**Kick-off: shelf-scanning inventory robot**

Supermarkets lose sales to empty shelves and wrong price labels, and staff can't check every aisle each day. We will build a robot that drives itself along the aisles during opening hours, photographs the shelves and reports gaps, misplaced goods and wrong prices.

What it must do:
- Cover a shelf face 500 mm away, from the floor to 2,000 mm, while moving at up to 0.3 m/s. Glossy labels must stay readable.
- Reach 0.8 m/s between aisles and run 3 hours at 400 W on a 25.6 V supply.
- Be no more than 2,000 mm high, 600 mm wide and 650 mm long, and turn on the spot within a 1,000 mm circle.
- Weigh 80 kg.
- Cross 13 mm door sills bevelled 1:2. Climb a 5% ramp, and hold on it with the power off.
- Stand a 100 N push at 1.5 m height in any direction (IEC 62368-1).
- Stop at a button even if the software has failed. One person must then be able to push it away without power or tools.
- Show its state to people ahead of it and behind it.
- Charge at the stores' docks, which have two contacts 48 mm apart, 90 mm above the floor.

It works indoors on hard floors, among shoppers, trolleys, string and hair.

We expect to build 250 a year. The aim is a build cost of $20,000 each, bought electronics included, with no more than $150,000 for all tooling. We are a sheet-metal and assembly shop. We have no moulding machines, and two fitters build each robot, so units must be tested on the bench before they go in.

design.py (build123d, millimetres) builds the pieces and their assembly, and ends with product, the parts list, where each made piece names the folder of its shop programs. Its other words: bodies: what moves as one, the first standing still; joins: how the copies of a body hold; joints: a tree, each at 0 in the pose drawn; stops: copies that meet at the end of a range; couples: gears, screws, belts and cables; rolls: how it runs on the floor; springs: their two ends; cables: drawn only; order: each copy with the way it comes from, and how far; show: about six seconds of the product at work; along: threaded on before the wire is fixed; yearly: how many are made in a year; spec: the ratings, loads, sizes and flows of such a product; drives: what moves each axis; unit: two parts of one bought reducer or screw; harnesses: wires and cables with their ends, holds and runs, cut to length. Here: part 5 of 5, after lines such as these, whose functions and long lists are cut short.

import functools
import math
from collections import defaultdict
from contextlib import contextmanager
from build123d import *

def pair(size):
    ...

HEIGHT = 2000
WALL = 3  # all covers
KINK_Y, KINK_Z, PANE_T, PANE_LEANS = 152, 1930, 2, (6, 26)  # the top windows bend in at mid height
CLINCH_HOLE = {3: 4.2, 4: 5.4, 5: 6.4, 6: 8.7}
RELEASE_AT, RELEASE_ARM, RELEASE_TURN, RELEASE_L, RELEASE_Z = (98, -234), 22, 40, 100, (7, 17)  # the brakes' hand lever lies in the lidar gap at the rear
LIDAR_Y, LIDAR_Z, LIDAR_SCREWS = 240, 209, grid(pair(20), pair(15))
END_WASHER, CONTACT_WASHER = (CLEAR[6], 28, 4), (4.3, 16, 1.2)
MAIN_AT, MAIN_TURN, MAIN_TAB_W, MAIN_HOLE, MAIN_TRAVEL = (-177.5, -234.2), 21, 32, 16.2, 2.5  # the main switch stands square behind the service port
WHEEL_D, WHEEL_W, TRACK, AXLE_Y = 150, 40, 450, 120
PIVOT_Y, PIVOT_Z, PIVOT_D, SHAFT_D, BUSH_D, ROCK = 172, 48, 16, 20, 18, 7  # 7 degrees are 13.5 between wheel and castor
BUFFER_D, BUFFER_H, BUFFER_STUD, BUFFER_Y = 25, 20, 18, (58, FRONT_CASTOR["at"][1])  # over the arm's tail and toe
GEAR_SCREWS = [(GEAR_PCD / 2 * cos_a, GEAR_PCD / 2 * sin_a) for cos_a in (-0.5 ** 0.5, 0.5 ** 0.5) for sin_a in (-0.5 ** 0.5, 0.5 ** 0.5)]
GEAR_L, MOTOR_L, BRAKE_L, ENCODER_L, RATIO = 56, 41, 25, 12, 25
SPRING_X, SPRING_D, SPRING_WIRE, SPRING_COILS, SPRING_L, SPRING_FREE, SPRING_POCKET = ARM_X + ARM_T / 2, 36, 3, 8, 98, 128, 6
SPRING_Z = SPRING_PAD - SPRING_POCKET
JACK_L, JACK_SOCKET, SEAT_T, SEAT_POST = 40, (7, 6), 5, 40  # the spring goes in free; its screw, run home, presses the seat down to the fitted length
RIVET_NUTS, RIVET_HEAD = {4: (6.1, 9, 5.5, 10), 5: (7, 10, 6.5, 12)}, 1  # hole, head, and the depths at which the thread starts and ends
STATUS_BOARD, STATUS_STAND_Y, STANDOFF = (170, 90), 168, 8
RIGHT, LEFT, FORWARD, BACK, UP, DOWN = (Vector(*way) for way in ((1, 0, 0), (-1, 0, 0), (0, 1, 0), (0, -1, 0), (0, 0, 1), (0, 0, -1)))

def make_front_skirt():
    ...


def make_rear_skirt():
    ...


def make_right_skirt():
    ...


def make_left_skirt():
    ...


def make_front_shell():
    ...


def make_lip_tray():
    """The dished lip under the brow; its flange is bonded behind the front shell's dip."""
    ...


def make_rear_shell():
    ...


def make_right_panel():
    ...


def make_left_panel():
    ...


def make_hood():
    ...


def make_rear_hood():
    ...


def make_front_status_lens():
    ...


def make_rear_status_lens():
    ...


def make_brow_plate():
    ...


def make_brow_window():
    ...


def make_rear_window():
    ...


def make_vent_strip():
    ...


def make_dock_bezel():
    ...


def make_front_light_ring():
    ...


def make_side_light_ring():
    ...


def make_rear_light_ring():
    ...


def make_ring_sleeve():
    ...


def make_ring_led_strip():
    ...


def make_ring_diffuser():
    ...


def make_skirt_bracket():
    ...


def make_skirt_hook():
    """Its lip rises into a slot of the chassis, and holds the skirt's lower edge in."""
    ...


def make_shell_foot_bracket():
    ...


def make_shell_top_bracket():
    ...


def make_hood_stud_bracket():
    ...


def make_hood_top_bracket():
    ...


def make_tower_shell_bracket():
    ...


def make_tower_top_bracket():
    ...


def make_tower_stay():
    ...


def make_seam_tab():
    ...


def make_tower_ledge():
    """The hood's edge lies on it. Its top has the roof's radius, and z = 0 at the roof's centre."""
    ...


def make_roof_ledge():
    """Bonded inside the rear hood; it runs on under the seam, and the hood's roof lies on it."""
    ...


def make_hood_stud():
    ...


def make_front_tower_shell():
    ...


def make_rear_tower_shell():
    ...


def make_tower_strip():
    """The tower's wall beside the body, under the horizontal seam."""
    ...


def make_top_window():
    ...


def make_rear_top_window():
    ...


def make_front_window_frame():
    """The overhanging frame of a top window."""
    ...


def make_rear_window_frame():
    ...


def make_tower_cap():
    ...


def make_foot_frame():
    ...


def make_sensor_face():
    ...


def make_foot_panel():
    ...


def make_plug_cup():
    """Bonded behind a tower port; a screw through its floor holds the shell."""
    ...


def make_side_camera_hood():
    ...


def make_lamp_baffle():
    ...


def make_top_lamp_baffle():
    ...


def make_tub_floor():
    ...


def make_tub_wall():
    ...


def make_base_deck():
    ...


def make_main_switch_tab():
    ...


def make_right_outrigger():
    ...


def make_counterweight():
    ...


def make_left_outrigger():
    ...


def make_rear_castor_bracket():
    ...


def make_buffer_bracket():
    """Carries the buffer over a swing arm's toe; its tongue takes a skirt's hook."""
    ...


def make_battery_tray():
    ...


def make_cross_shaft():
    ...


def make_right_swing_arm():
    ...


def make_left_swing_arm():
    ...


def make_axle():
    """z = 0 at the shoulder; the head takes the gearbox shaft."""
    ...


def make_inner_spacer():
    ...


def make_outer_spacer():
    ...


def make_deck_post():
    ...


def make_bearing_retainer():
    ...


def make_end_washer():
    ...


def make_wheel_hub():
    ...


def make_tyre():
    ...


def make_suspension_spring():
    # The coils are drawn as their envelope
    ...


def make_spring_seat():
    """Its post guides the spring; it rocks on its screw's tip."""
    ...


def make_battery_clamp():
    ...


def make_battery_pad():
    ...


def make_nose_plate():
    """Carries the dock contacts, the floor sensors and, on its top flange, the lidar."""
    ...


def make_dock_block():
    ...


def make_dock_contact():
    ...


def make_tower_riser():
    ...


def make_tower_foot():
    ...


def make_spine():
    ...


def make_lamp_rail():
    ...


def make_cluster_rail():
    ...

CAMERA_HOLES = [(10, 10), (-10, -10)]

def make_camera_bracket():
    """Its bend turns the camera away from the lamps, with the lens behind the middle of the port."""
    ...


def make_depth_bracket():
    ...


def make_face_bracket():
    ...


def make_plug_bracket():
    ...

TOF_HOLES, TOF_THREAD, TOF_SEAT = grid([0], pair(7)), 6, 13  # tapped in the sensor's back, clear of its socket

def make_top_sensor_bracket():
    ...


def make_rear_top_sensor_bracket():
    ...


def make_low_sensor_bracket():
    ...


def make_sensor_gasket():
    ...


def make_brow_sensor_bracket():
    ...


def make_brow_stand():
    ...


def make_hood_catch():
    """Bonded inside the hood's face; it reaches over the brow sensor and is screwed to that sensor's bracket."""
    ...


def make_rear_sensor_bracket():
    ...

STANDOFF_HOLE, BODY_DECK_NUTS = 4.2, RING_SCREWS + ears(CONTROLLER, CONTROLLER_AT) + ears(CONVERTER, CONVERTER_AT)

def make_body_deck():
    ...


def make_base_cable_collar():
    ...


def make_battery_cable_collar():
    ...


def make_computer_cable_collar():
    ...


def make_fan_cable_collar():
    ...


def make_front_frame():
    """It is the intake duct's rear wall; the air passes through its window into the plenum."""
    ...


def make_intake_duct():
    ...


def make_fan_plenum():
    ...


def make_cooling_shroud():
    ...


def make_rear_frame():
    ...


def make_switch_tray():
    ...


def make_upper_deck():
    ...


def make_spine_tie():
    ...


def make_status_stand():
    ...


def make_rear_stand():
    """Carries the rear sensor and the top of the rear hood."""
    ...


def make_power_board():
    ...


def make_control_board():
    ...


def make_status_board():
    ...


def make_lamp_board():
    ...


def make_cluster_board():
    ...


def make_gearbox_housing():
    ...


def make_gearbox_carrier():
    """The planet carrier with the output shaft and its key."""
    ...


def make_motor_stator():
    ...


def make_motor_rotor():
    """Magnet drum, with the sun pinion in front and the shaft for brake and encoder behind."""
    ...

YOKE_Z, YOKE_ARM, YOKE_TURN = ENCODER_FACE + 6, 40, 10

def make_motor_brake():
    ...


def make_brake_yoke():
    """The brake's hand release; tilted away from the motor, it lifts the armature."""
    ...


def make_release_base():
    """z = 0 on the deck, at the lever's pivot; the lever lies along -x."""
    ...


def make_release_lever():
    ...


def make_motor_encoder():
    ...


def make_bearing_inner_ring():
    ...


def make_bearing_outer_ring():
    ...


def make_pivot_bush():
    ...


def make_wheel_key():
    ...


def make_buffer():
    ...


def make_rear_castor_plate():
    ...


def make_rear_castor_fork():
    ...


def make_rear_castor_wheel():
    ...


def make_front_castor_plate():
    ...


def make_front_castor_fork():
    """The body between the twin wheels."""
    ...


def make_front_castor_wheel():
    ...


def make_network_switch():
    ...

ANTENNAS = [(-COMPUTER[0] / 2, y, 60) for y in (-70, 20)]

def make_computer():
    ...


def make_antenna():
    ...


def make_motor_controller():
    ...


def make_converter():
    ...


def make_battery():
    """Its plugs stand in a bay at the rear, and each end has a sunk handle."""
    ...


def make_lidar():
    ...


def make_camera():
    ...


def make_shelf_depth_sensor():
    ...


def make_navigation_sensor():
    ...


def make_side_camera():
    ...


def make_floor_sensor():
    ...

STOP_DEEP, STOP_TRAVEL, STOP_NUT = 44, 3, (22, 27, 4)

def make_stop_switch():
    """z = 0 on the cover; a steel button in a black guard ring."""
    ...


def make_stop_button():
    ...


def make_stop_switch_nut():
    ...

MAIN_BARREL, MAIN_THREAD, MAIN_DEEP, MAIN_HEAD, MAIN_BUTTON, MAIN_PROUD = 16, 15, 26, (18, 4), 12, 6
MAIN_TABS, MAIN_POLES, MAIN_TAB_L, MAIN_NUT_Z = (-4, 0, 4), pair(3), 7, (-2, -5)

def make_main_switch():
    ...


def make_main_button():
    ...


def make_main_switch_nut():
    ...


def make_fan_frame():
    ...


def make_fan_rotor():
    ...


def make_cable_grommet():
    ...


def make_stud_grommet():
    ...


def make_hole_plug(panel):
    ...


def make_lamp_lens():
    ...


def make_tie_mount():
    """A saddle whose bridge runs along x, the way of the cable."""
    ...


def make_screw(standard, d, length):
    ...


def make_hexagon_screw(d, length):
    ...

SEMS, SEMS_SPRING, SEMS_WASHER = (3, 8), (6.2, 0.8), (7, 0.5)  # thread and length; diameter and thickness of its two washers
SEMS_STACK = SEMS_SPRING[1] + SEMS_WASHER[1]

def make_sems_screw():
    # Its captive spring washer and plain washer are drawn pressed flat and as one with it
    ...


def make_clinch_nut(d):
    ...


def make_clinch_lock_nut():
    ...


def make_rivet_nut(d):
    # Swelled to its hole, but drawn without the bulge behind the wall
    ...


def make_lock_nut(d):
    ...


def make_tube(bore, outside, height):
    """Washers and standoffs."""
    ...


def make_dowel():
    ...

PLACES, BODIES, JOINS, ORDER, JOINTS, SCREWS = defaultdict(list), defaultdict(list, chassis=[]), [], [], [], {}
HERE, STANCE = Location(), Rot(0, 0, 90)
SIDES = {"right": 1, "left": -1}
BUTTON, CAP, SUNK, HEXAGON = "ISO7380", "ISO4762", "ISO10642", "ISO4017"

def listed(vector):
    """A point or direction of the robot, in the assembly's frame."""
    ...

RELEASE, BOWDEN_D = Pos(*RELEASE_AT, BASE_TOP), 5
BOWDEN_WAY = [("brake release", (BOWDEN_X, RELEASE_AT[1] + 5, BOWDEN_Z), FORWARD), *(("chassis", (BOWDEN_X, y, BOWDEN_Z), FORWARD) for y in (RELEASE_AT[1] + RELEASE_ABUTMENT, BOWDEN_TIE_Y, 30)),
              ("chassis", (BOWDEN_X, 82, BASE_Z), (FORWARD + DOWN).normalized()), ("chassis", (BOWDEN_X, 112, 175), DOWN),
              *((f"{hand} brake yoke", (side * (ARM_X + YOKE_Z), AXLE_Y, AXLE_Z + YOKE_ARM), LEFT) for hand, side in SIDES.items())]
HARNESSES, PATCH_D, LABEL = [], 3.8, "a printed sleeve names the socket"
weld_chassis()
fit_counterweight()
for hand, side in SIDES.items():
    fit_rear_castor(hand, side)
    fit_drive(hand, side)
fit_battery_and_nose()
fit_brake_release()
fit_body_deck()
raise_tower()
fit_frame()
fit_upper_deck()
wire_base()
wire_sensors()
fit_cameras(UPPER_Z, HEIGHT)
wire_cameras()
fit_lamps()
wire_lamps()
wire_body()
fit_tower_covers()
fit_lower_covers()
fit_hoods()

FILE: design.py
# ---------------------------------------------------------------- materials and finishes
# The status lenses and the ring's diffuser are opal white, and green only while they are lit
WHITE, BLUE, BLACK, GREEN, SMOKED = "white paint", "#0b50b8 paint", "black paint", "#20f090 plastic", "#101014 plastic"
MADE = {
    ("ABS", BLUE): "Front skirt, Rear skirt, Right skirt, Left skirt",
    ("PC-ABS", WHITE): "Front shell, Rear shell, Hood, Rear hood",
    ("ABS", WHITE): "Right panel, Left panel, Front tower shell, Rear tower shell, Tower strip, Tower cap, Front window frame, Rear window frame, Foot frame, Brow plate, Vent strip",
    ("ABS", "black plastic"): "Sensor face, Foot panel",
    ("ABS", "white plastic"): "Plug cup, Seam tab, Tower ledge, Roof ledge",
    ("acrylic", GREEN): "Front status lens, Rear status lens",
    ("acrylic", "clear"): "Front light ring, Side light ring, Rear light ring",
    ("acrylic", SMOKED): "Top window, Rear top window, Brow window, Rear window",
    ("PA12", WHITE): "Side camera hood, Lip tray",
    ("PA12", BLACK): "Dock bezel",
    ("PA12", "black plastic"): "Base cable collar, Battery cable collar, Computer cable collar, Fan cable collar",
    ("PC", "black plastic"): "Lamp baffle, Top lamp baffle",
    ("TPU", "grey plastic"): "Tyre",
    ("foam", "black foam"): "Battery pad, Sensor gasket",
    ("acetal (POM)", "black plastic"): "Dock block",
    ("mild steel S235", BLACK): "Tub floor, Tub wall, Battery tray, Right outrigger, Left outrigger, Rear castor bracket, Buffer bracket, Base deck, Main switch tab, Nose plate, Battery clamp, Counterweight, Brow sensor bracket",
    ("structural steel S355", BLACK): "Cross shaft",
    ("mild steel S235", "zinc steel"): "Bearing retainer, End washer, Spine tie, Depth bracket, Top sensor bracket, Rear top sensor bracket, Low sensor bracket, Rear sensor bracket, Hood catch",
    ("steel C45", "steel"): "Axle",
    ("free-cutting steel 11SMnPb30", "steel"): "Inner spacer, Outer spacer",
    ("free-cutting steel 11SMnPb30", "zinc steel"): "Ring sleeve",
    ("spring steel", "steel"): "Suspension spring",
    ("copper", "nickel"): "Dock contact",
    ("aluminium 5052-H32", BLACK): "Body deck",
    ("aluminium 5052-H32", "aluminium"): "Upper deck, Front frame, Rear frame, Status stand, Rear stand, Brow stand, Switch tray, Face bracket, Plug bracket, Camera bracket, Skirt bracket, Skirt hook, Shell foot bracket, Shell top bracket, Hood stud bracket, Hood top bracket, Tower shell bracket, Tower top bracket, Tower stay, Intake duct, Fan plenum, Cooling shroud",
    ("aluminium 6061-T6", "aluminium"): "Right swing arm, Left swing arm, Wheel hub, Tower foot, Hood stud, Spring seat",
    ("aluminium 6061-T6", "black anodised aluminium"): "Tower riser, Deck post",
    ("aluminium 6063-T6", "black anodised aluminium"): "Spine, Lamp rail, Cluster rail",
    ("FR4", "green"): "Power board, Control board",
    ("FR4", "white"): "Status board, Lamp board, Cluster board",
}


def thread(male, d, pitch, start, end):
    return {"male": male, "d": d, "pitch": pitch, "from": list(start), "to": list(end)}


def tapped_holes(d, pitch, points, depth):
    return [thread(False, d, pitch, (*point, 0), (*point, depth)) for point in points]


def unit(name, material, finish, grams, **words):
    return {"bought": name, "material": material, "finish": finish, "grams": grams, **words}


GEARMOTOR = "brushless motor 24 V 150 W 3000 rpm with planetary gearbox 62 mm 25:1, Hall sensors, 0.25 N m spring brake with a hand release that opens its coil's circuit, and 1024-line encoder"
STOP_SWITCH = "latching stop switch 22 mm, 2 NC, 24 V 3 A, with guard ring"
PUSH_BUTTON = "panel push button 16 mm, latching, raised, two poles, 3 A"
FAN = "axial fan 80 x 80 x 25 with brushless motor, 24 V 2 W, 64 m3/h"
SWIVEL_CASTOR = "ball-race swivel castor 75 x 25 polyurethane, 100 high, plate with four round holes, 75 kg"
TWIN_CASTOR = "ball-race twin-wheel swivel castor 40 polyurethane, 60 high, plate with four round holes, 50 kg"
RELEASE_LEVER = "hand lever with a detent brake of its own at both ends, with Bowden cable, 14 of pull"
SMA = (6.35, 0.706)
BOUGHT = {
    "Gearbox housing": unit(GEARMOTOR, "steel", "steel", 520, threads=tapped_holes(5, 0.8, GEAR_SCREWS, -16)),
    "Gearbox carrier": unit(GEARMOTOR, "steel", "steel", 480),
    "Motor stator": unit(GEARMOTOR, "steel", BLACK, 430),
    "Motor rotor": unit(GEARMOTOR, "steel", "steel", 210),
    "Motor brake": unit(GEARMOTOR, "steel", "zinc steel", 220),
    "Brake yoke": unit(GEARMOTOR, "steel", "zinc steel", 16),
    "Release base": unit(RELEASE_LEVER, "PA6", "black plastic", 12),
    "Release lever": unit(RELEASE_LEVER, "PA6", "black plastic", 14),
    "Motor encoder": unit(GEARMOTOR, "PA6", "black plastic", 25),
    "Bearing inner ring": {"bought": "BEARING 6004"},
    "Bearing outer ring": {"bought": "BEARING 6004"},
    "Pivot bush": unit("flanged plain bush 16 x 18 x 12, flange 24, plastic", "PA6", "grey plastic", 1.2),
    "Wheel key": unit("parallel key DIN6885 A 6 x 6 x 14, steel C45", "steel C45", "steel", 3.6),
    "Buffer": unit("cylindrical rubber bump stop 25 x 20, one stud M6 x 18", "rubber", "black rubber", 21, threads=[thread(True, 6, 1, (0, 0, 0), (0, 0, -BUFFER_STUD))]),
    "Rear castor plate": unit(SWIVEL_CASTOR, "steel", "zinc steel", 115),
    "Rear castor fork": unit(SWIVEL_CASTOR, "steel", "zinc steel", 194),
    "Rear castor wheel": unit(SWIVEL_CASTOR, "PA6", "dark grey plastic", 87),
    "Front castor plate": unit(TWIN_CASTOR, "steel", "zinc steel", 86),
    "Front castor fork": unit(TWIN_CASTOR, "aluminium", "aluminium", 58),
    "Front castor wheel": unit(TWIN_CASTOR, "PA6", "dark grey plastic", 36),
    "Battery": unit("LiFePO4 battery pack 25.6 V 60 Ah, with BMS and fuel gauge on CAN, thermistor, 30 A fuse, an isolator for a remote switch and two handles", "ABS", "black plastic", 18000),
    "Motor controller": unit("two-channel brushless servo controller 24 V 2 x 20 A, CAN, with two safe-torque-off inputs, separate supply inputs for its logic and its monitored brake outputs, and brake chopper", "aluminium", BLACK, 450),
    "Converter": unit("buck-boost DC-DC converter, 18 to 36 V in, 24 V 4 A out, current limited", "aluminium", "aluminium", 180),
    "Computer": unit("fanless GPU computer 24 V 120 W, four Ethernet ports with PoE, CAN, Wi-Fi", "aluminium", "dark grey paint", 3600, threads=[thread(True, *SMA, at, Vector(at) + LEFT * 6) for at in ANTENNAS]),
    "Antenna": unit("Wi-Fi antenna 2.4 and 5 GHz, SMA, angled", "ABS", "black plastic", 10, threads=tapped_holes(*SMA, [(0, 0)], 6.5)),
    "Network switch": unit("gigabit PoE switch, 16 ports and uplink, 24 V 60 W", "steel", "dark grey paint", 650),
    "Lidar": unit("planar lidar 270 degrees, 10 m, PoE 4 W", "PC", "black plastic", 130, threads=tapped_holes(3, 0.5, LIDAR_SCREWS, 6)),
    "Camera": unit("GigE camera 29 x 29 with M12 lens, PoE 2.5 W", "aluminium", BLACK, 65, threads=tapped_holes(3, 0.5, CAMERA_HOLES, -6)),
    "Side camera": unit("pencil camera 14 mm with lead, PoE 2 W", "aluminium", BLACK, 12),
    "Shelf depth sensor": unit("stereo depth sensor, PoE 3 W", "aluminium", BLACK, 60),
    "Navigation sensor": unit("time-of-flight depth camera, PoE 4 W", "aluminium", BLACK, 45, threads=tapped_holes(3, 0.5, TOF_HOLES, TOF_THREAD)),
    "Floor sensor": unit("infrared floor distance sensor 24 V 0.5 W, JST PH socket", "ABS", "black plastic", 8),
    "Stop switch": unit(STOP_SWITCH, "PA6", "black plastic", 32, threads=[thread(True, 22, 1, (0, 0, 0), (0, 0, -18))]),
    "Stop button": unit(STOP_SWITCH, "stainless steel 304", "steel", 8),
    "Stop switch nut": unit("panel nut M22 x 1", "brass", "nickel", 8, threads=tapped_holes(22, 1, [(0, 0)], STOP_NUT[2])),
    "Main switch": unit(PUSH_BUTTON, "stainless steel 304", "steel", 13.7, threads=[thread(True, MAIN_BARREL, 1, (0, 0, 0), (0, 0, -MAIN_THREAD))]),
    "Main button": unit(PUSH_BUTTON, "stainless steel 304", "steel", 2.3),
    "Main switch nut": unit(PUSH_BUTTON, "brass", "nickel", 2.4, threads=[thread(False, MAIN_BARREL, 1, *((0, 0, z) for z in MAIN_NUT_Z))]),
    "Fan frame": unit(FAN, "PBT-GF30", "black plastic", 44),
    "Fan rotor": unit(FAN, "PBT-GF30", "black plastic", 30),
    "Ring LED strip": unit("LED strip 10 wide with a clear polyurethane coat, green and blue, 24 V 8 W", "TPU", "white plastic", 40),
    "Ring diffuser": unit("self-adhesive opal diffuser film, 15 x 0.5 off the roll, 60% transmission", "PC", GREEN, 15),
    "Lamp lens": unit("LED collimator lens 22 mm, 60 degrees", "PC", "clear", 4),
    "Cable grommet": unit("rubber grommet for a 30 mm hole, 30 x 24, 2 mm panel", "rubber", "black rubber", 4.22, flexible=True),
    "Stud grommet": unit("rubber grommet for a 12 mm hole, 12 x 8, 3 mm panel", "rubber", "black rubber", 1.03, flexible=True),
    "Tower plug": unit("hole plug 20 mm, flat head 24, panel 0.8 to 3.2", "PA6", "white plastic", 1.3),
    "Window plug": unit("hole plug 20 mm, flat head 24, panel 0.8 to 2, black", "PA6", "black plastic", 1.3),
    "Tie mount": unit("self-adhesive cable tie mount 19 x 19", "PA6", "black plastic", 1.2),
    "Contact washer": unit("large or penny washer M4, 16 x 1.2, brass", "brass", "brass", 1.9),
    **{f"Rivet nut M{d}": unit(f"blind rivet nut M{d}, flat head, grip to 3, zinc steel", "steel", "zinc steel", grams, threads=[thread(False, d, pitch, *((0, 0, -depth) for depth in RIVET_NUTS[d][2:]))]) for d, pitch, grams in ((4, 0.7, 1.4), (5, 0.8, 2))},
    "Sems screw M3x8": unit("button head sems screw M3 x 8 with captive spring washer and plain washer, zinc steel", "steel", "zinc steel", 0.85, threads=[thread(True, SEMS[0], 0.5, (0, 0, 0), (0, 0, SEMS_STACK - SEMS[1]))]),
    "Dowel": {"bought": "ISO2338 8x30"},

    "Standoff": {"bought": f"STANDOFF M3x{STANDOFF}"},
    **{f"Clinch nut M{d}": {"bought": f"CLINCH M{d}"} for d in CLINCH_HOLE},
    "Clinch lock nut M4": unit("self-clinching lock nut M4, all-metal prevailing torque, for a 5.4 hole, zinc steel", "steel", "zinc steel", 0.65, threads=[thread(False, 4, 0.7, (0, 0, 2), (0, 0, -0.9))]),
    **{f"Lock nut M{d}": {"bought": f"ISO10511 M{d}"} for d in (4, 6)},
    **{name: {"bought": f"{standard} M{d}x{length}", **({"finish": "blackened steel"} if standard == SUNK else {})} for name, (standard, d, length) in SCREWS.items()},
}
PIECES = {name: {"folder": name.lower().replace(" ", "_"), "material": material, "finish": finish} for (material, finish), names in MADE.items() for name in names.split(", ")}


def placed(name, piece):
    return [STANCE * place * piece for place in PLACES[name]]


if __name__ == "__main__":
    assembly = Compound(children=[
        *placed("Tub floor", make_tub_floor()),  # Tub floor
        *placed("Tub wall", make_tub_wall()),  # Tub wall
        *placed("Right outrigger", make_right_outrigger()),  # Right outrigger
        *placed("Rear castor bracket", make_rear_castor_bracket()),  # Rear castor bracket
        *placed("Buffer bracket", make_buffer_bracket()),  # Buffer bracket
        *placed("Left outrigger", make_left_outrigger()),  # Left outrigger
        *placed("Cross shaft", make_cross_shaft()),  # Cross shaft
        *placed("Battery tray", make_battery_tray()),  # Battery tray
        *placed("Base deck", make_base_deck()),  # Base deck
        *placed("Main switch tab", make_main_switch_tab()),  # Main switch tab
        *placed("Right swing arm", make_right_swing_arm()),  # Right swing arm
        *placed("Axle", make_axle()),  # Axle
        *placed("Inner spacer", make_inner_spacer()),  # Inner spacer
        *placed("Outer spacer", make_outer_spacer()),  # Outer spacer
        *placed("Bearing retainer", make_bearing_retainer()),  # Bearing retainer
        *placed("Wheel hub", make_wheel_hub()),  # Wheel hub
        *placed("Tyre", make_tyre()),  # Tyre
        *placed("End washer", make_end_washer()),  # End washer
        *placed("Suspension spring", make_suspension_spring()),  # Suspension spring
        *placed("Spring seat", make_spring_seat()),  # Spring seat
        *placed("Left swing arm", make_left_swing_arm()),  # Left swing arm
        *placed("Battery clamp", make_battery_clamp()),  # Battery clamp
        *placed("Battery pad", make_battery_pad()),  # Battery pad
        *placed("Nose plate", make_nose_plate()),  # Nose plate
        *placed("Dock block", make_dock_block()),  # Dock block
        *placed("Dock contact", make_dock_contact()),  # Dock contact
        *placed("Tower riser", make_tower_riser()),  # Tower riser
        *placed("Camera bracket", make_camera_bracket()),  # Camera bracket
        *placed("Deck post", make_deck_post()),  # Deck post
        *placed("Body deck", make_body_deck()),  # Body deck
        *placed("Base cable collar", make_base_cable_collar()),  # Base cable collar
        *placed("Front light ring", make_front_light_ring()),  # Front light ring
        *placed("Side light ring", make_side_light_ring()),  # Side light ring
        *placed("Rear light ring", make_rear_light_ring()),  # Rear light ring
        *placed("Power board", make_power_board()),  # Power board
        *placed("Control board", make_control_board()),  # Control board
        *placed("Spine", make_spine()),  # Spine
        *placed("Tower foot", make_tower_foot()),  # Tower foot
        *placed("Depth bracket", make_depth_bracket()),  # Depth bracket
        *placed("Top sensor bracket", make_top_sensor_bracket()),  # Top sensor bracket
        *placed("Low sensor bracket", make_low_sensor_bracket()),  # Low sensor bracket
        *placed("Side camera hood", make_side_camera_hood()),  # Side camera hood
        *placed("Face bracket", make_face_bracket()),  # Face bracket
        *placed("Plug bracket", make_plug_bracket()),  # Plug bracket
        *placed("Rear frame", make_rear_frame()),  # Rear frame
        *placed("Status board", make_status_board()),  # Status board
        *placed("Front frame", make_front_frame()),  # Front frame
        *placed("Switch tray", make_switch_tray()),  # Switch tray
        *placed("Upper deck", make_upper_deck()),  # Upper deck
        *placed("Computer cable collar", make_computer_cable_collar()),  # Computer cable collar
        *placed("Fan cable collar", make_fan_cable_collar()),  # Fan cable collar
        *placed("Spine tie", make_spine_tie()),  # Spine tie
        *placed("Status stand", make_status_stand()),  # Status stand
        *placed("Brow sensor bracket", make_brow_sensor_bracket()),  # Brow sensor bracket
        *placed("Rear stand", make_rear_stand()),  # Rear stand
        *placed("Rear sensor bracket", make_rear_sensor_bracket()),  # Rear sensor bracket
        *placed("Lamp rail", make_lamp_rail()),  # Lamp rail
        *placed("Cluster rail", make_cluster_rail()),  # Cluster rail
        *placed("Lamp board", make_lamp_board()),  # Lamp board
        *placed("Cluster board", make_cluster_board()),  # Cluster board
        *placed("Lamp baffle", make_lamp_baffle()),  # Lamp baffle
        *placed("Top lamp baffle", make_top_lamp_baffle()),  # Top lamp baffle
        *placed("Tower strip", make_tower_strip()),  # Tower strip
        *placed("Tower shell bracket", make_tower_shell_bracket()),  # Tower shell bracket
        *placed("Front tower shell", make_front_tower_shell()),  # Front tower shell
        *placed("Plug cup", make_plug_cup()),  # Plug cup
        *placed("Front window frame", make_front_window_frame()),  # Front window frame
        *placed("Top window", make_top_window()),  # Top window
        *placed("Rear tower shell", make_rear_tower_shell()),  # Rear tower shell
        *placed("Rear window frame", make_rear_window_frame()),  # Rear window frame
        *placed("Tower cap", make_tower_cap()),  # Tower cap
        *placed("Foot frame", make_foot_frame()),  # Foot frame
        *placed("Foot panel", make_foot_panel()),  # Foot panel
        *placed("Sensor face", make_sensor_face()),  # Sensor face
        *placed("Front skirt", make_front_skirt()),  # Front skirt
        *placed("Skirt bracket", make_skirt_bracket()),  # Skirt bracket
        *placed("Dock bezel", make_dock_bezel()),  # Dock bezel
        *placed("Rear skirt", make_rear_skirt()),  # Rear skirt
        *placed("Right skirt", make_right_skirt()),  # Right skirt
        *placed("Left skirt", make_left_skirt()),  # Left skirt
        *placed("Front shell", make_front_shell()),  # Front shell
        *placed("Shell foot bracket", make_shell_foot_bracket()),  # Shell foot bracket
        *placed("Shell top bracket", make_shell_top_bracket()),  # Shell top bracket
        *placed("Rear shell", make_rear_shell()),  # Rear shell
        *placed("Rear status lens", make_rear_status_lens()),  # Rear status lens
        *placed("Right panel", make_right_panel()),  # Right panel
        *placed("Left panel", make_left_panel()),  # Left panel
        *placed("Rear hood", make_rear_hood()),  # Rear hood
        *placed("Hood stud bracket", make_hood_stud_bracket()),  # Hood stud bracket
        *placed("Hood stud", make_hood_stud()),  # Hood stud
        *placed("Hood top bracket", make_hood_top_bracket()),  # Hood top bracket
        *placed("Rear window", make_rear_window()),  # Rear window
        *placed("Hood", make_hood()),  # Hood
        *placed("Front status lens", make_front_status_lens()),  # Front status lens
        *placed("Vent strip", make_vent_strip()),  # Vent strip
        *placed("Brow plate", make_brow_plate()),  # Brow plate
        *placed("Brow window", make_brow_window()),  # Brow window
        *placed("Brow stand", make_brow_stand()),  # Brow stand
        *placed("Hood catch", make_hood_catch()),  # Hood catch
        *placed("Counterweight", make_counterweight()),  # Counterweight
        *placed("Ring sleeve", make_ring_sleeve()),  # Ring sleeve
        *placed("Skirt hook", make_skirt_hook()),  # Skirt hook
        *placed("Battery cable collar", make_battery_cable_collar()),  # Battery cable collar
        *placed("Rear top sensor bracket", make_rear_top_sensor_bracket()),  # Rear top sensor bracket
        *placed("Sensor gasket", make_sensor_gasket()),  # Sensor gasket
        *placed("Rear top window", make_rear_top_window()),  # Rear top window
        *placed("Tower top bracket", make_tower_top_bracket()),  # Tower top bracket
        *placed("Tower stay", make_tower_stay()),  # Tower stay
        *placed("Seam tab", make_seam_tab()),  # Seam tab
        *placed("Tower ledge", make_tower_ledge()),  # Tower ledge
        *placed("Roof ledge", make_roof_ledge()),  # Roof ledge
        *placed("Lip tray", make_lip_tray()),  # Lip tray
        *placed("Intake duct", make_intake_duct()),  # Intake duct
        *placed("Fan plenum", make_fan_plenum()),  # Fan plenum
        *placed("Cooling shroud", make_cooling_shroud()),  # Cooling shroud
        *placed("Clinch nut M6", make_clinch_nut(6)),  # Clinch nut M6
        *placed("Rear castor plate", make_rear_castor_plate()),  # Rear castor plate
        *placed("Rear castor fork", make_rear_castor_fork()),  # Rear castor fork
        *placed("Rear castor wheel", make_rear_castor_wheel()),  # Rear castor wheel
        *placed("Front castor plate", make_front_castor_plate()),  # Front castor plate
        *placed("Front castor fork", make_front_castor_fork()),  # Front castor fork
        *placed("Front castor wheel", make_front_castor_wheel()),  # Front castor wheel
        *placed("Lock nut M6", make_lock_nut(6)),  # Lock nut M6
        *placed("Buffer", make_buffer()),  # Buffer
        *placed("Pivot bush", make_pivot_bush()),  # Pivot bush
        *placed("Bearing inner ring", make_bearing_inner_ring()),  # Bearing inner ring
        *placed("Bearing outer ring", make_bearing_outer_ring()),  # Bearing outer ring
        *placed("Gearbox housing", make_gearbox_housing()),  # Gearbox housing
        *placed("Gearbox carrier", make_gearbox_carrier()),  # Gearbox carrier
        *placed("Motor stator", make_motor_stator()),  # Motor stator
        *placed("Motor rotor", make_motor_rotor()),  # Motor rotor
        *placed("Motor brake", make_motor_brake()),  # Motor brake
        *placed("Brake yoke", make_brake_yoke()),  # Brake yoke
        *placed("Release base", make_release_base()),  # Release base
        *placed("Release lever", make_release_lever()),  # Release lever
        *placed("Motor encoder", make_motor_encoder()),  # Motor encoder
        *placed("Wheel key", make_wheel_key()),  # Wheel key
        *placed("Battery", make_battery()),  # Battery
        *placed("Clinch nut M5", make_clinch_nut(5)),  # Clinch nut M5
        *placed("Clinch nut M3", make_clinch_nut(3)),  # Clinch nut M3
        *placed("Tie mount", make_tie_mount()),  # Tie mount
        *placed("Lock nut M4", make_lock_nut(4)),  # Lock nut M4
        *placed("Contact washer", make_tube(*CONTACT_WASHER)),  # Contact washer
        *placed("Floor sensor", make_floor_sensor()),  # Floor sensor
        *placed("Lidar", make_lidar()),  # Lidar
        *placed("Main switch", make_main_switch()),  # Main switch
        *placed("Main button", make_main_button()),  # Main button
        *placed("Main switch nut", make_main_switch_nut()),  # Main switch nut
        *placed("Dowel", make_dowel()),  # Dowel
        *placed("Camera", make_camera()),  # Camera
        *placed("Clinch nut M4", make_clinch_nut(4)),  # Clinch nut M4
        *placed("Clinch lock nut M4", make_clinch_lock_nut()),  # Clinch lock nut M4
        *placed("Standoff", make_tube(3, STANDOFF_HOLE, STANDOFF)),  # Standoff
        *placed("Ring LED strip", make_ring_led_strip()),  # Ring LED strip
        *placed("Ring diffuser", make_ring_diffuser()),  # Ring diffuser
        *placed("Motor controller", make_motor_controller()),  # Motor controller
        *placed("Converter", make_converter()),  # Converter
        *placed("Cable grommet", make_cable_grommet()),  # Cable grommet
        *placed("Rivet nut M5", make_rivet_nut(5)),  # Rivet nut M5
        *placed("Rivet nut M4", make_rivet_nut(4)),  # Rivet nut M4
        *placed("Shelf depth sensor", make_shelf_depth_sensor()),  # Shelf depth sensor
        *placed("Navigation sensor", make_navigation_sensor()),  # Navigation sensor
        *placed("Side camera", make_side_camera()),  # Side camera
        *placed("Network switch", make_network_switch()),  # Network switch
        *placed("Stud grommet", make_stud_grommet()),  # Stud grommet
        *placed("Computer", make_computer()),  # Computer
        *placed("Antenna", make_antenna()),  # Antenna
        *placed("Fan frame", make_fan_frame()),  # Fan frame
        *placed("Fan rotor", make_fan_rotor()),  # Fan rotor
        *placed("Lamp lens", make_lamp_lens()),  # Lamp lens
        *placed("Tower plug", make_hole_plug(WALL)),  # Tower plug
        *placed("Window plug", make_hole_plug(PANE_T)),  # Window plug
        *placed("Stop switch", make_stop_switch()),  # Stop switch
        *placed("Stop button", make_stop_button()),  # Stop button
        *placed("Stop switch nut", make_stop_switch_nut()),  # Stop switch nut
        *placed("Sems screw M3x8", make_sems_screw()),  # Sems screw M3x8
        *placed("Button screw M6x16", make_screw(BUTTON, 6, 16)),  # Button screw M6x16
        *placed("Cap screw M5x80 with thread lock", make_screw(CAP, 5, 80)),  # Cap screw M5x80 with thread lock
        *placed("Button screw M6x16 with thread lock", make_screw(BUTTON, 6, 16)),  # Button screw M6x16 with thread lock
        *placed("Button screw M6x40 with thread lock", make_screw(BUTTON, 6, JACK_L)),  # Button screw M6x40 with thread lock
        *placed("Button screw M4x12", make_screw(BUTTON, 4, 12)),  # Button screw M4x12
        *placed("Cap screw M4x8 with thread lock", make_screw(CAP, 4, 8)),  # Cap screw M4x8 with thread lock
        *placed("Button screw M3x8 with thread lock", make_screw(BUTTON, 3, 8)),  # Button screw M3x8 with thread lock
        *placed("Button screw M3x6 with thread lock", make_screw(BUTTON, 3, 6)),  # Button screw M3x6 with thread lock
        *placed("Button screw M5x10 with thread lock", make_screw(BUTTON, 5, 10)),  # Button screw M5x10 with thread lock
        *placed("Cap screw M6x20 with thread lock", make_screw(CAP, 6, 20)),  # Cap screw M6x20 with thread lock
        *placed("Button screw M6x35 with thread lock", make_screw(BUTTON, 6, 35)),  # Button screw M6x35 with thread lock
        *placed("Cap screw M4x25 with thread lock", make_screw(CAP, 4, 25)),  # Cap screw M4x25 with thread lock
        *placed("Button screw M4x10 with thread lock", make_screw(BUTTON, 4, 10)),  # Button screw M4x10 with thread lock
        *placed("Cap screw M8x20 with thread lock", make_screw(CAP, 8, 20)),  # Cap screw M8x20 with thread lock
        *placed("Cap screw M8x35 with thread lock", make_screw(CAP, 8, 35)),  # Cap screw M8x35 with thread lock
        *placed("Button screw M8x16 with thread lock", make_screw(BUTTON, 8, 16)),  # Button screw M8x16 with thread lock
        *placed("Button screw M4x8 with thread lock", make_screw(BUTTON, 4, 8)),  # Button screw M4x8 with thread lock
        *placed("Button screw M5x16 with thread lock", make_screw(BUTTON, 5, 16)),  # Button screw M5x16 with thread lock
        *placed("Button screw M4x30 with thread lock", make_screw(BUTTON, 4, 30)),  # Button screw M4x30 with thread lock
        *placed("Cap screw M4x40 with thread lock", make_screw(CAP, 4, 40)),  # Cap screw M4x40 with thread lock
        *placed("Cap screw M4x45 with thread lock", make_screw(CAP, 4, 45)),  # Cap screw M4x45 with thread lock
        *placed("Countersunk screw M4x16", make_screw(SUNK, 4, 16)),  # Countersunk screw M4x16
        *placed("Button screw M4x10", make_screw(BUTTON, 4, 10)),  # Button screw M4x10
        *placed("Hexagon screw M4x8 with thread lock", make_hexagon_screw(4, 8)),  # Hexagon screw M4x8 with thread lock
    ])

product = {
    "name": "Shelf-scanning inventory robot",
    "yearly": 250,
    "pieces": PIECES | BOUGHT,
    "bodies": dict(BODIES),
    "joins": JOINS,
    "joints": JOINTS,
    "stops": [{"joint": f"{hand} suspension", "at": at, "between": [f"{hand.title()} swing arm-1", f"Buffer-{2 * k + n}"]} for k, hand in enumerate(SIDES) for n, at in enumerate(pair(ROCK), 1)]
    + [{"joint": "brake release", "at": at, "between": ["Release lever-1", "Release base-1"]} for at in (0, RELEASE_TURN)],
    "springs": [{"copy": f"Suspension spring-{k}", "from": [f"{hand} suspension", listed((side * SPRING_X, AXLE_Y, SPRING_Z))], "to": ["chassis", listed((side * SPRING_X, AXLE_Y, SPRING_Z + SPRING_L))]} for k, (hand, side) in enumerate(SIDES.items(), 1)],
    "couples": [{"follows": f"{hand} rotor", "drive": f"{hand} wheel", "ratio": RATIO, "between": [f"Motor rotor-{k}", f"Gearbox carrier-{k}"], "unit": True} for k, hand in enumerate(SIDES, 1)]
    + [{"follows": f"{hand} brake yoke", "drive": "brake release", "ratio": YOKE_TURN / RELEASE_TURN, "cable": True} for hand in SIDES],
    "drives": [{"joint": f"{hand} wheel", "by": [f"Motor stator-{k}", f"Motor rotor-{k}"], "rated": 5, "peak": 12, "speed": 720, "brake": True} for k, hand in enumerate(SIDES, 1)]
    + [{"joint": f"{hand} fan", "by": [f"Fan frame-{k}", f"Fan rotor-{k}"], "rated": 0.003, "peak": 0.006, "speed": 18000} for k, hand in enumerate(("left", "right"), 1)],
    "rolls": {"along": listed(FORWARD), "wheels": [[f"{hand} {joint}", f"{tyre}-{k}"] for k, hand in enumerate(SIDES, 1) for joint, tyre in (("wheel", "Tyre"), ("rear castor wheel", "Rear castor wheel"), ("front castor wheel", "Front castor wheel"))]},
    # Supply: the 25.6 V pack (30 A fuse) feeds the power board by "Battery", and reports its charge by "Battery CAN".
    # "Dock" charges it through relay K6, an ideal diode and F2, 20 A: a flat pack charges, and the contacts are dead off the dock.
    # One pole of the main switch works the pack's own isolator, by "Main switch", and the other the coil of K6, by "Dock enable": off is off on the dock too.
    # Rails at the pack's 22 to 29 V: drives F1 20 A behind relays K1 and K2; computer F3 7.5 A; network switches F4 and F5 5 A; converter F6 5 A.
    # Rails at the converter's 24 V, 4 A: relay coils 0.1 A; brakes 0.6 A; the motor controller's logic 0.2 A; lamps 1.5 A; lights, fans and floor sensors 0.8 A.
    #   The control board makes its own 3.3 V, 1 A.
    # Motors, brakes, encoders with Hall sensors: motor controller, by "Right drive" and "Left drive". It doesn't drive while a brake is released by hand.
    #   The brakes have no power but what comes through K4 and K5 in series, by "Drive enable"; the drive rail and the motors' back-EMF can't hold them off.
    # Stop switch: by "Stop". One contact drops K1, brake relay K4 and one safe-torque-off input; the other drops K2, precharge relay K3,
    #   brake relay K5 and the second input. Either alone cuts the drives and lets the brakes fall in, without firmware.
    #   K1 closes first and precharges the controller through 224 ohms and K3. The control board reads both contacts and the drive rail, and so finds K1 or K2 welded.
    # Shelf cameras and rear tower sensor: camera switch, by "Cameras". Depth sensors, front tower sensors, side camera and lidar: sensor switch,
    #   by "Sensors" and "Side camera". Brow and rear sensor: the computer's own ports. All take power over Ethernet.
    # Lamps, status lights, light ring, fans and floor sensors: control board, by the harnesses of their names.
    "harnesses": HARNESSES,
    "cables": [{"d": BOWDEN_D, "finish": "black plastic", "through": [[body, listed(at), listed(way)] for body, at, way in BOWDEN_WAY]}],
    "order": ORDER,
    "show": [
        {"move": {"main button": MAIN_TRAVEL}, "seconds": 0.2},
        {"light": True, "seconds": 0.4},
        {"move": {"roll": 900, "left fan": 3600, "right fan": 3600}, "seconds": 3, "steady": True},
        {"move": {"roll": 820, **{f"{hand} {end} castor": 180 * side for hand, side in SIDES.items() for end in ("front", "rear")}}, "seconds": 0.8},
        {"move": {"roll": 300}, "seconds": 1.6},
        {"move": {"stop button": STOP_TRAVEL}, "seconds": 0.3},
        {"move": {"brake release": RELEASE_TURN}, "seconds": 0.4},
        {"move": {"roll": 0}, "seconds": 1},
    ],
    "spec": {"size": [None, None, HEIGHT], "grams": 80000, "volts": 25.6, "watts": 400, "run_hours": 3},
}
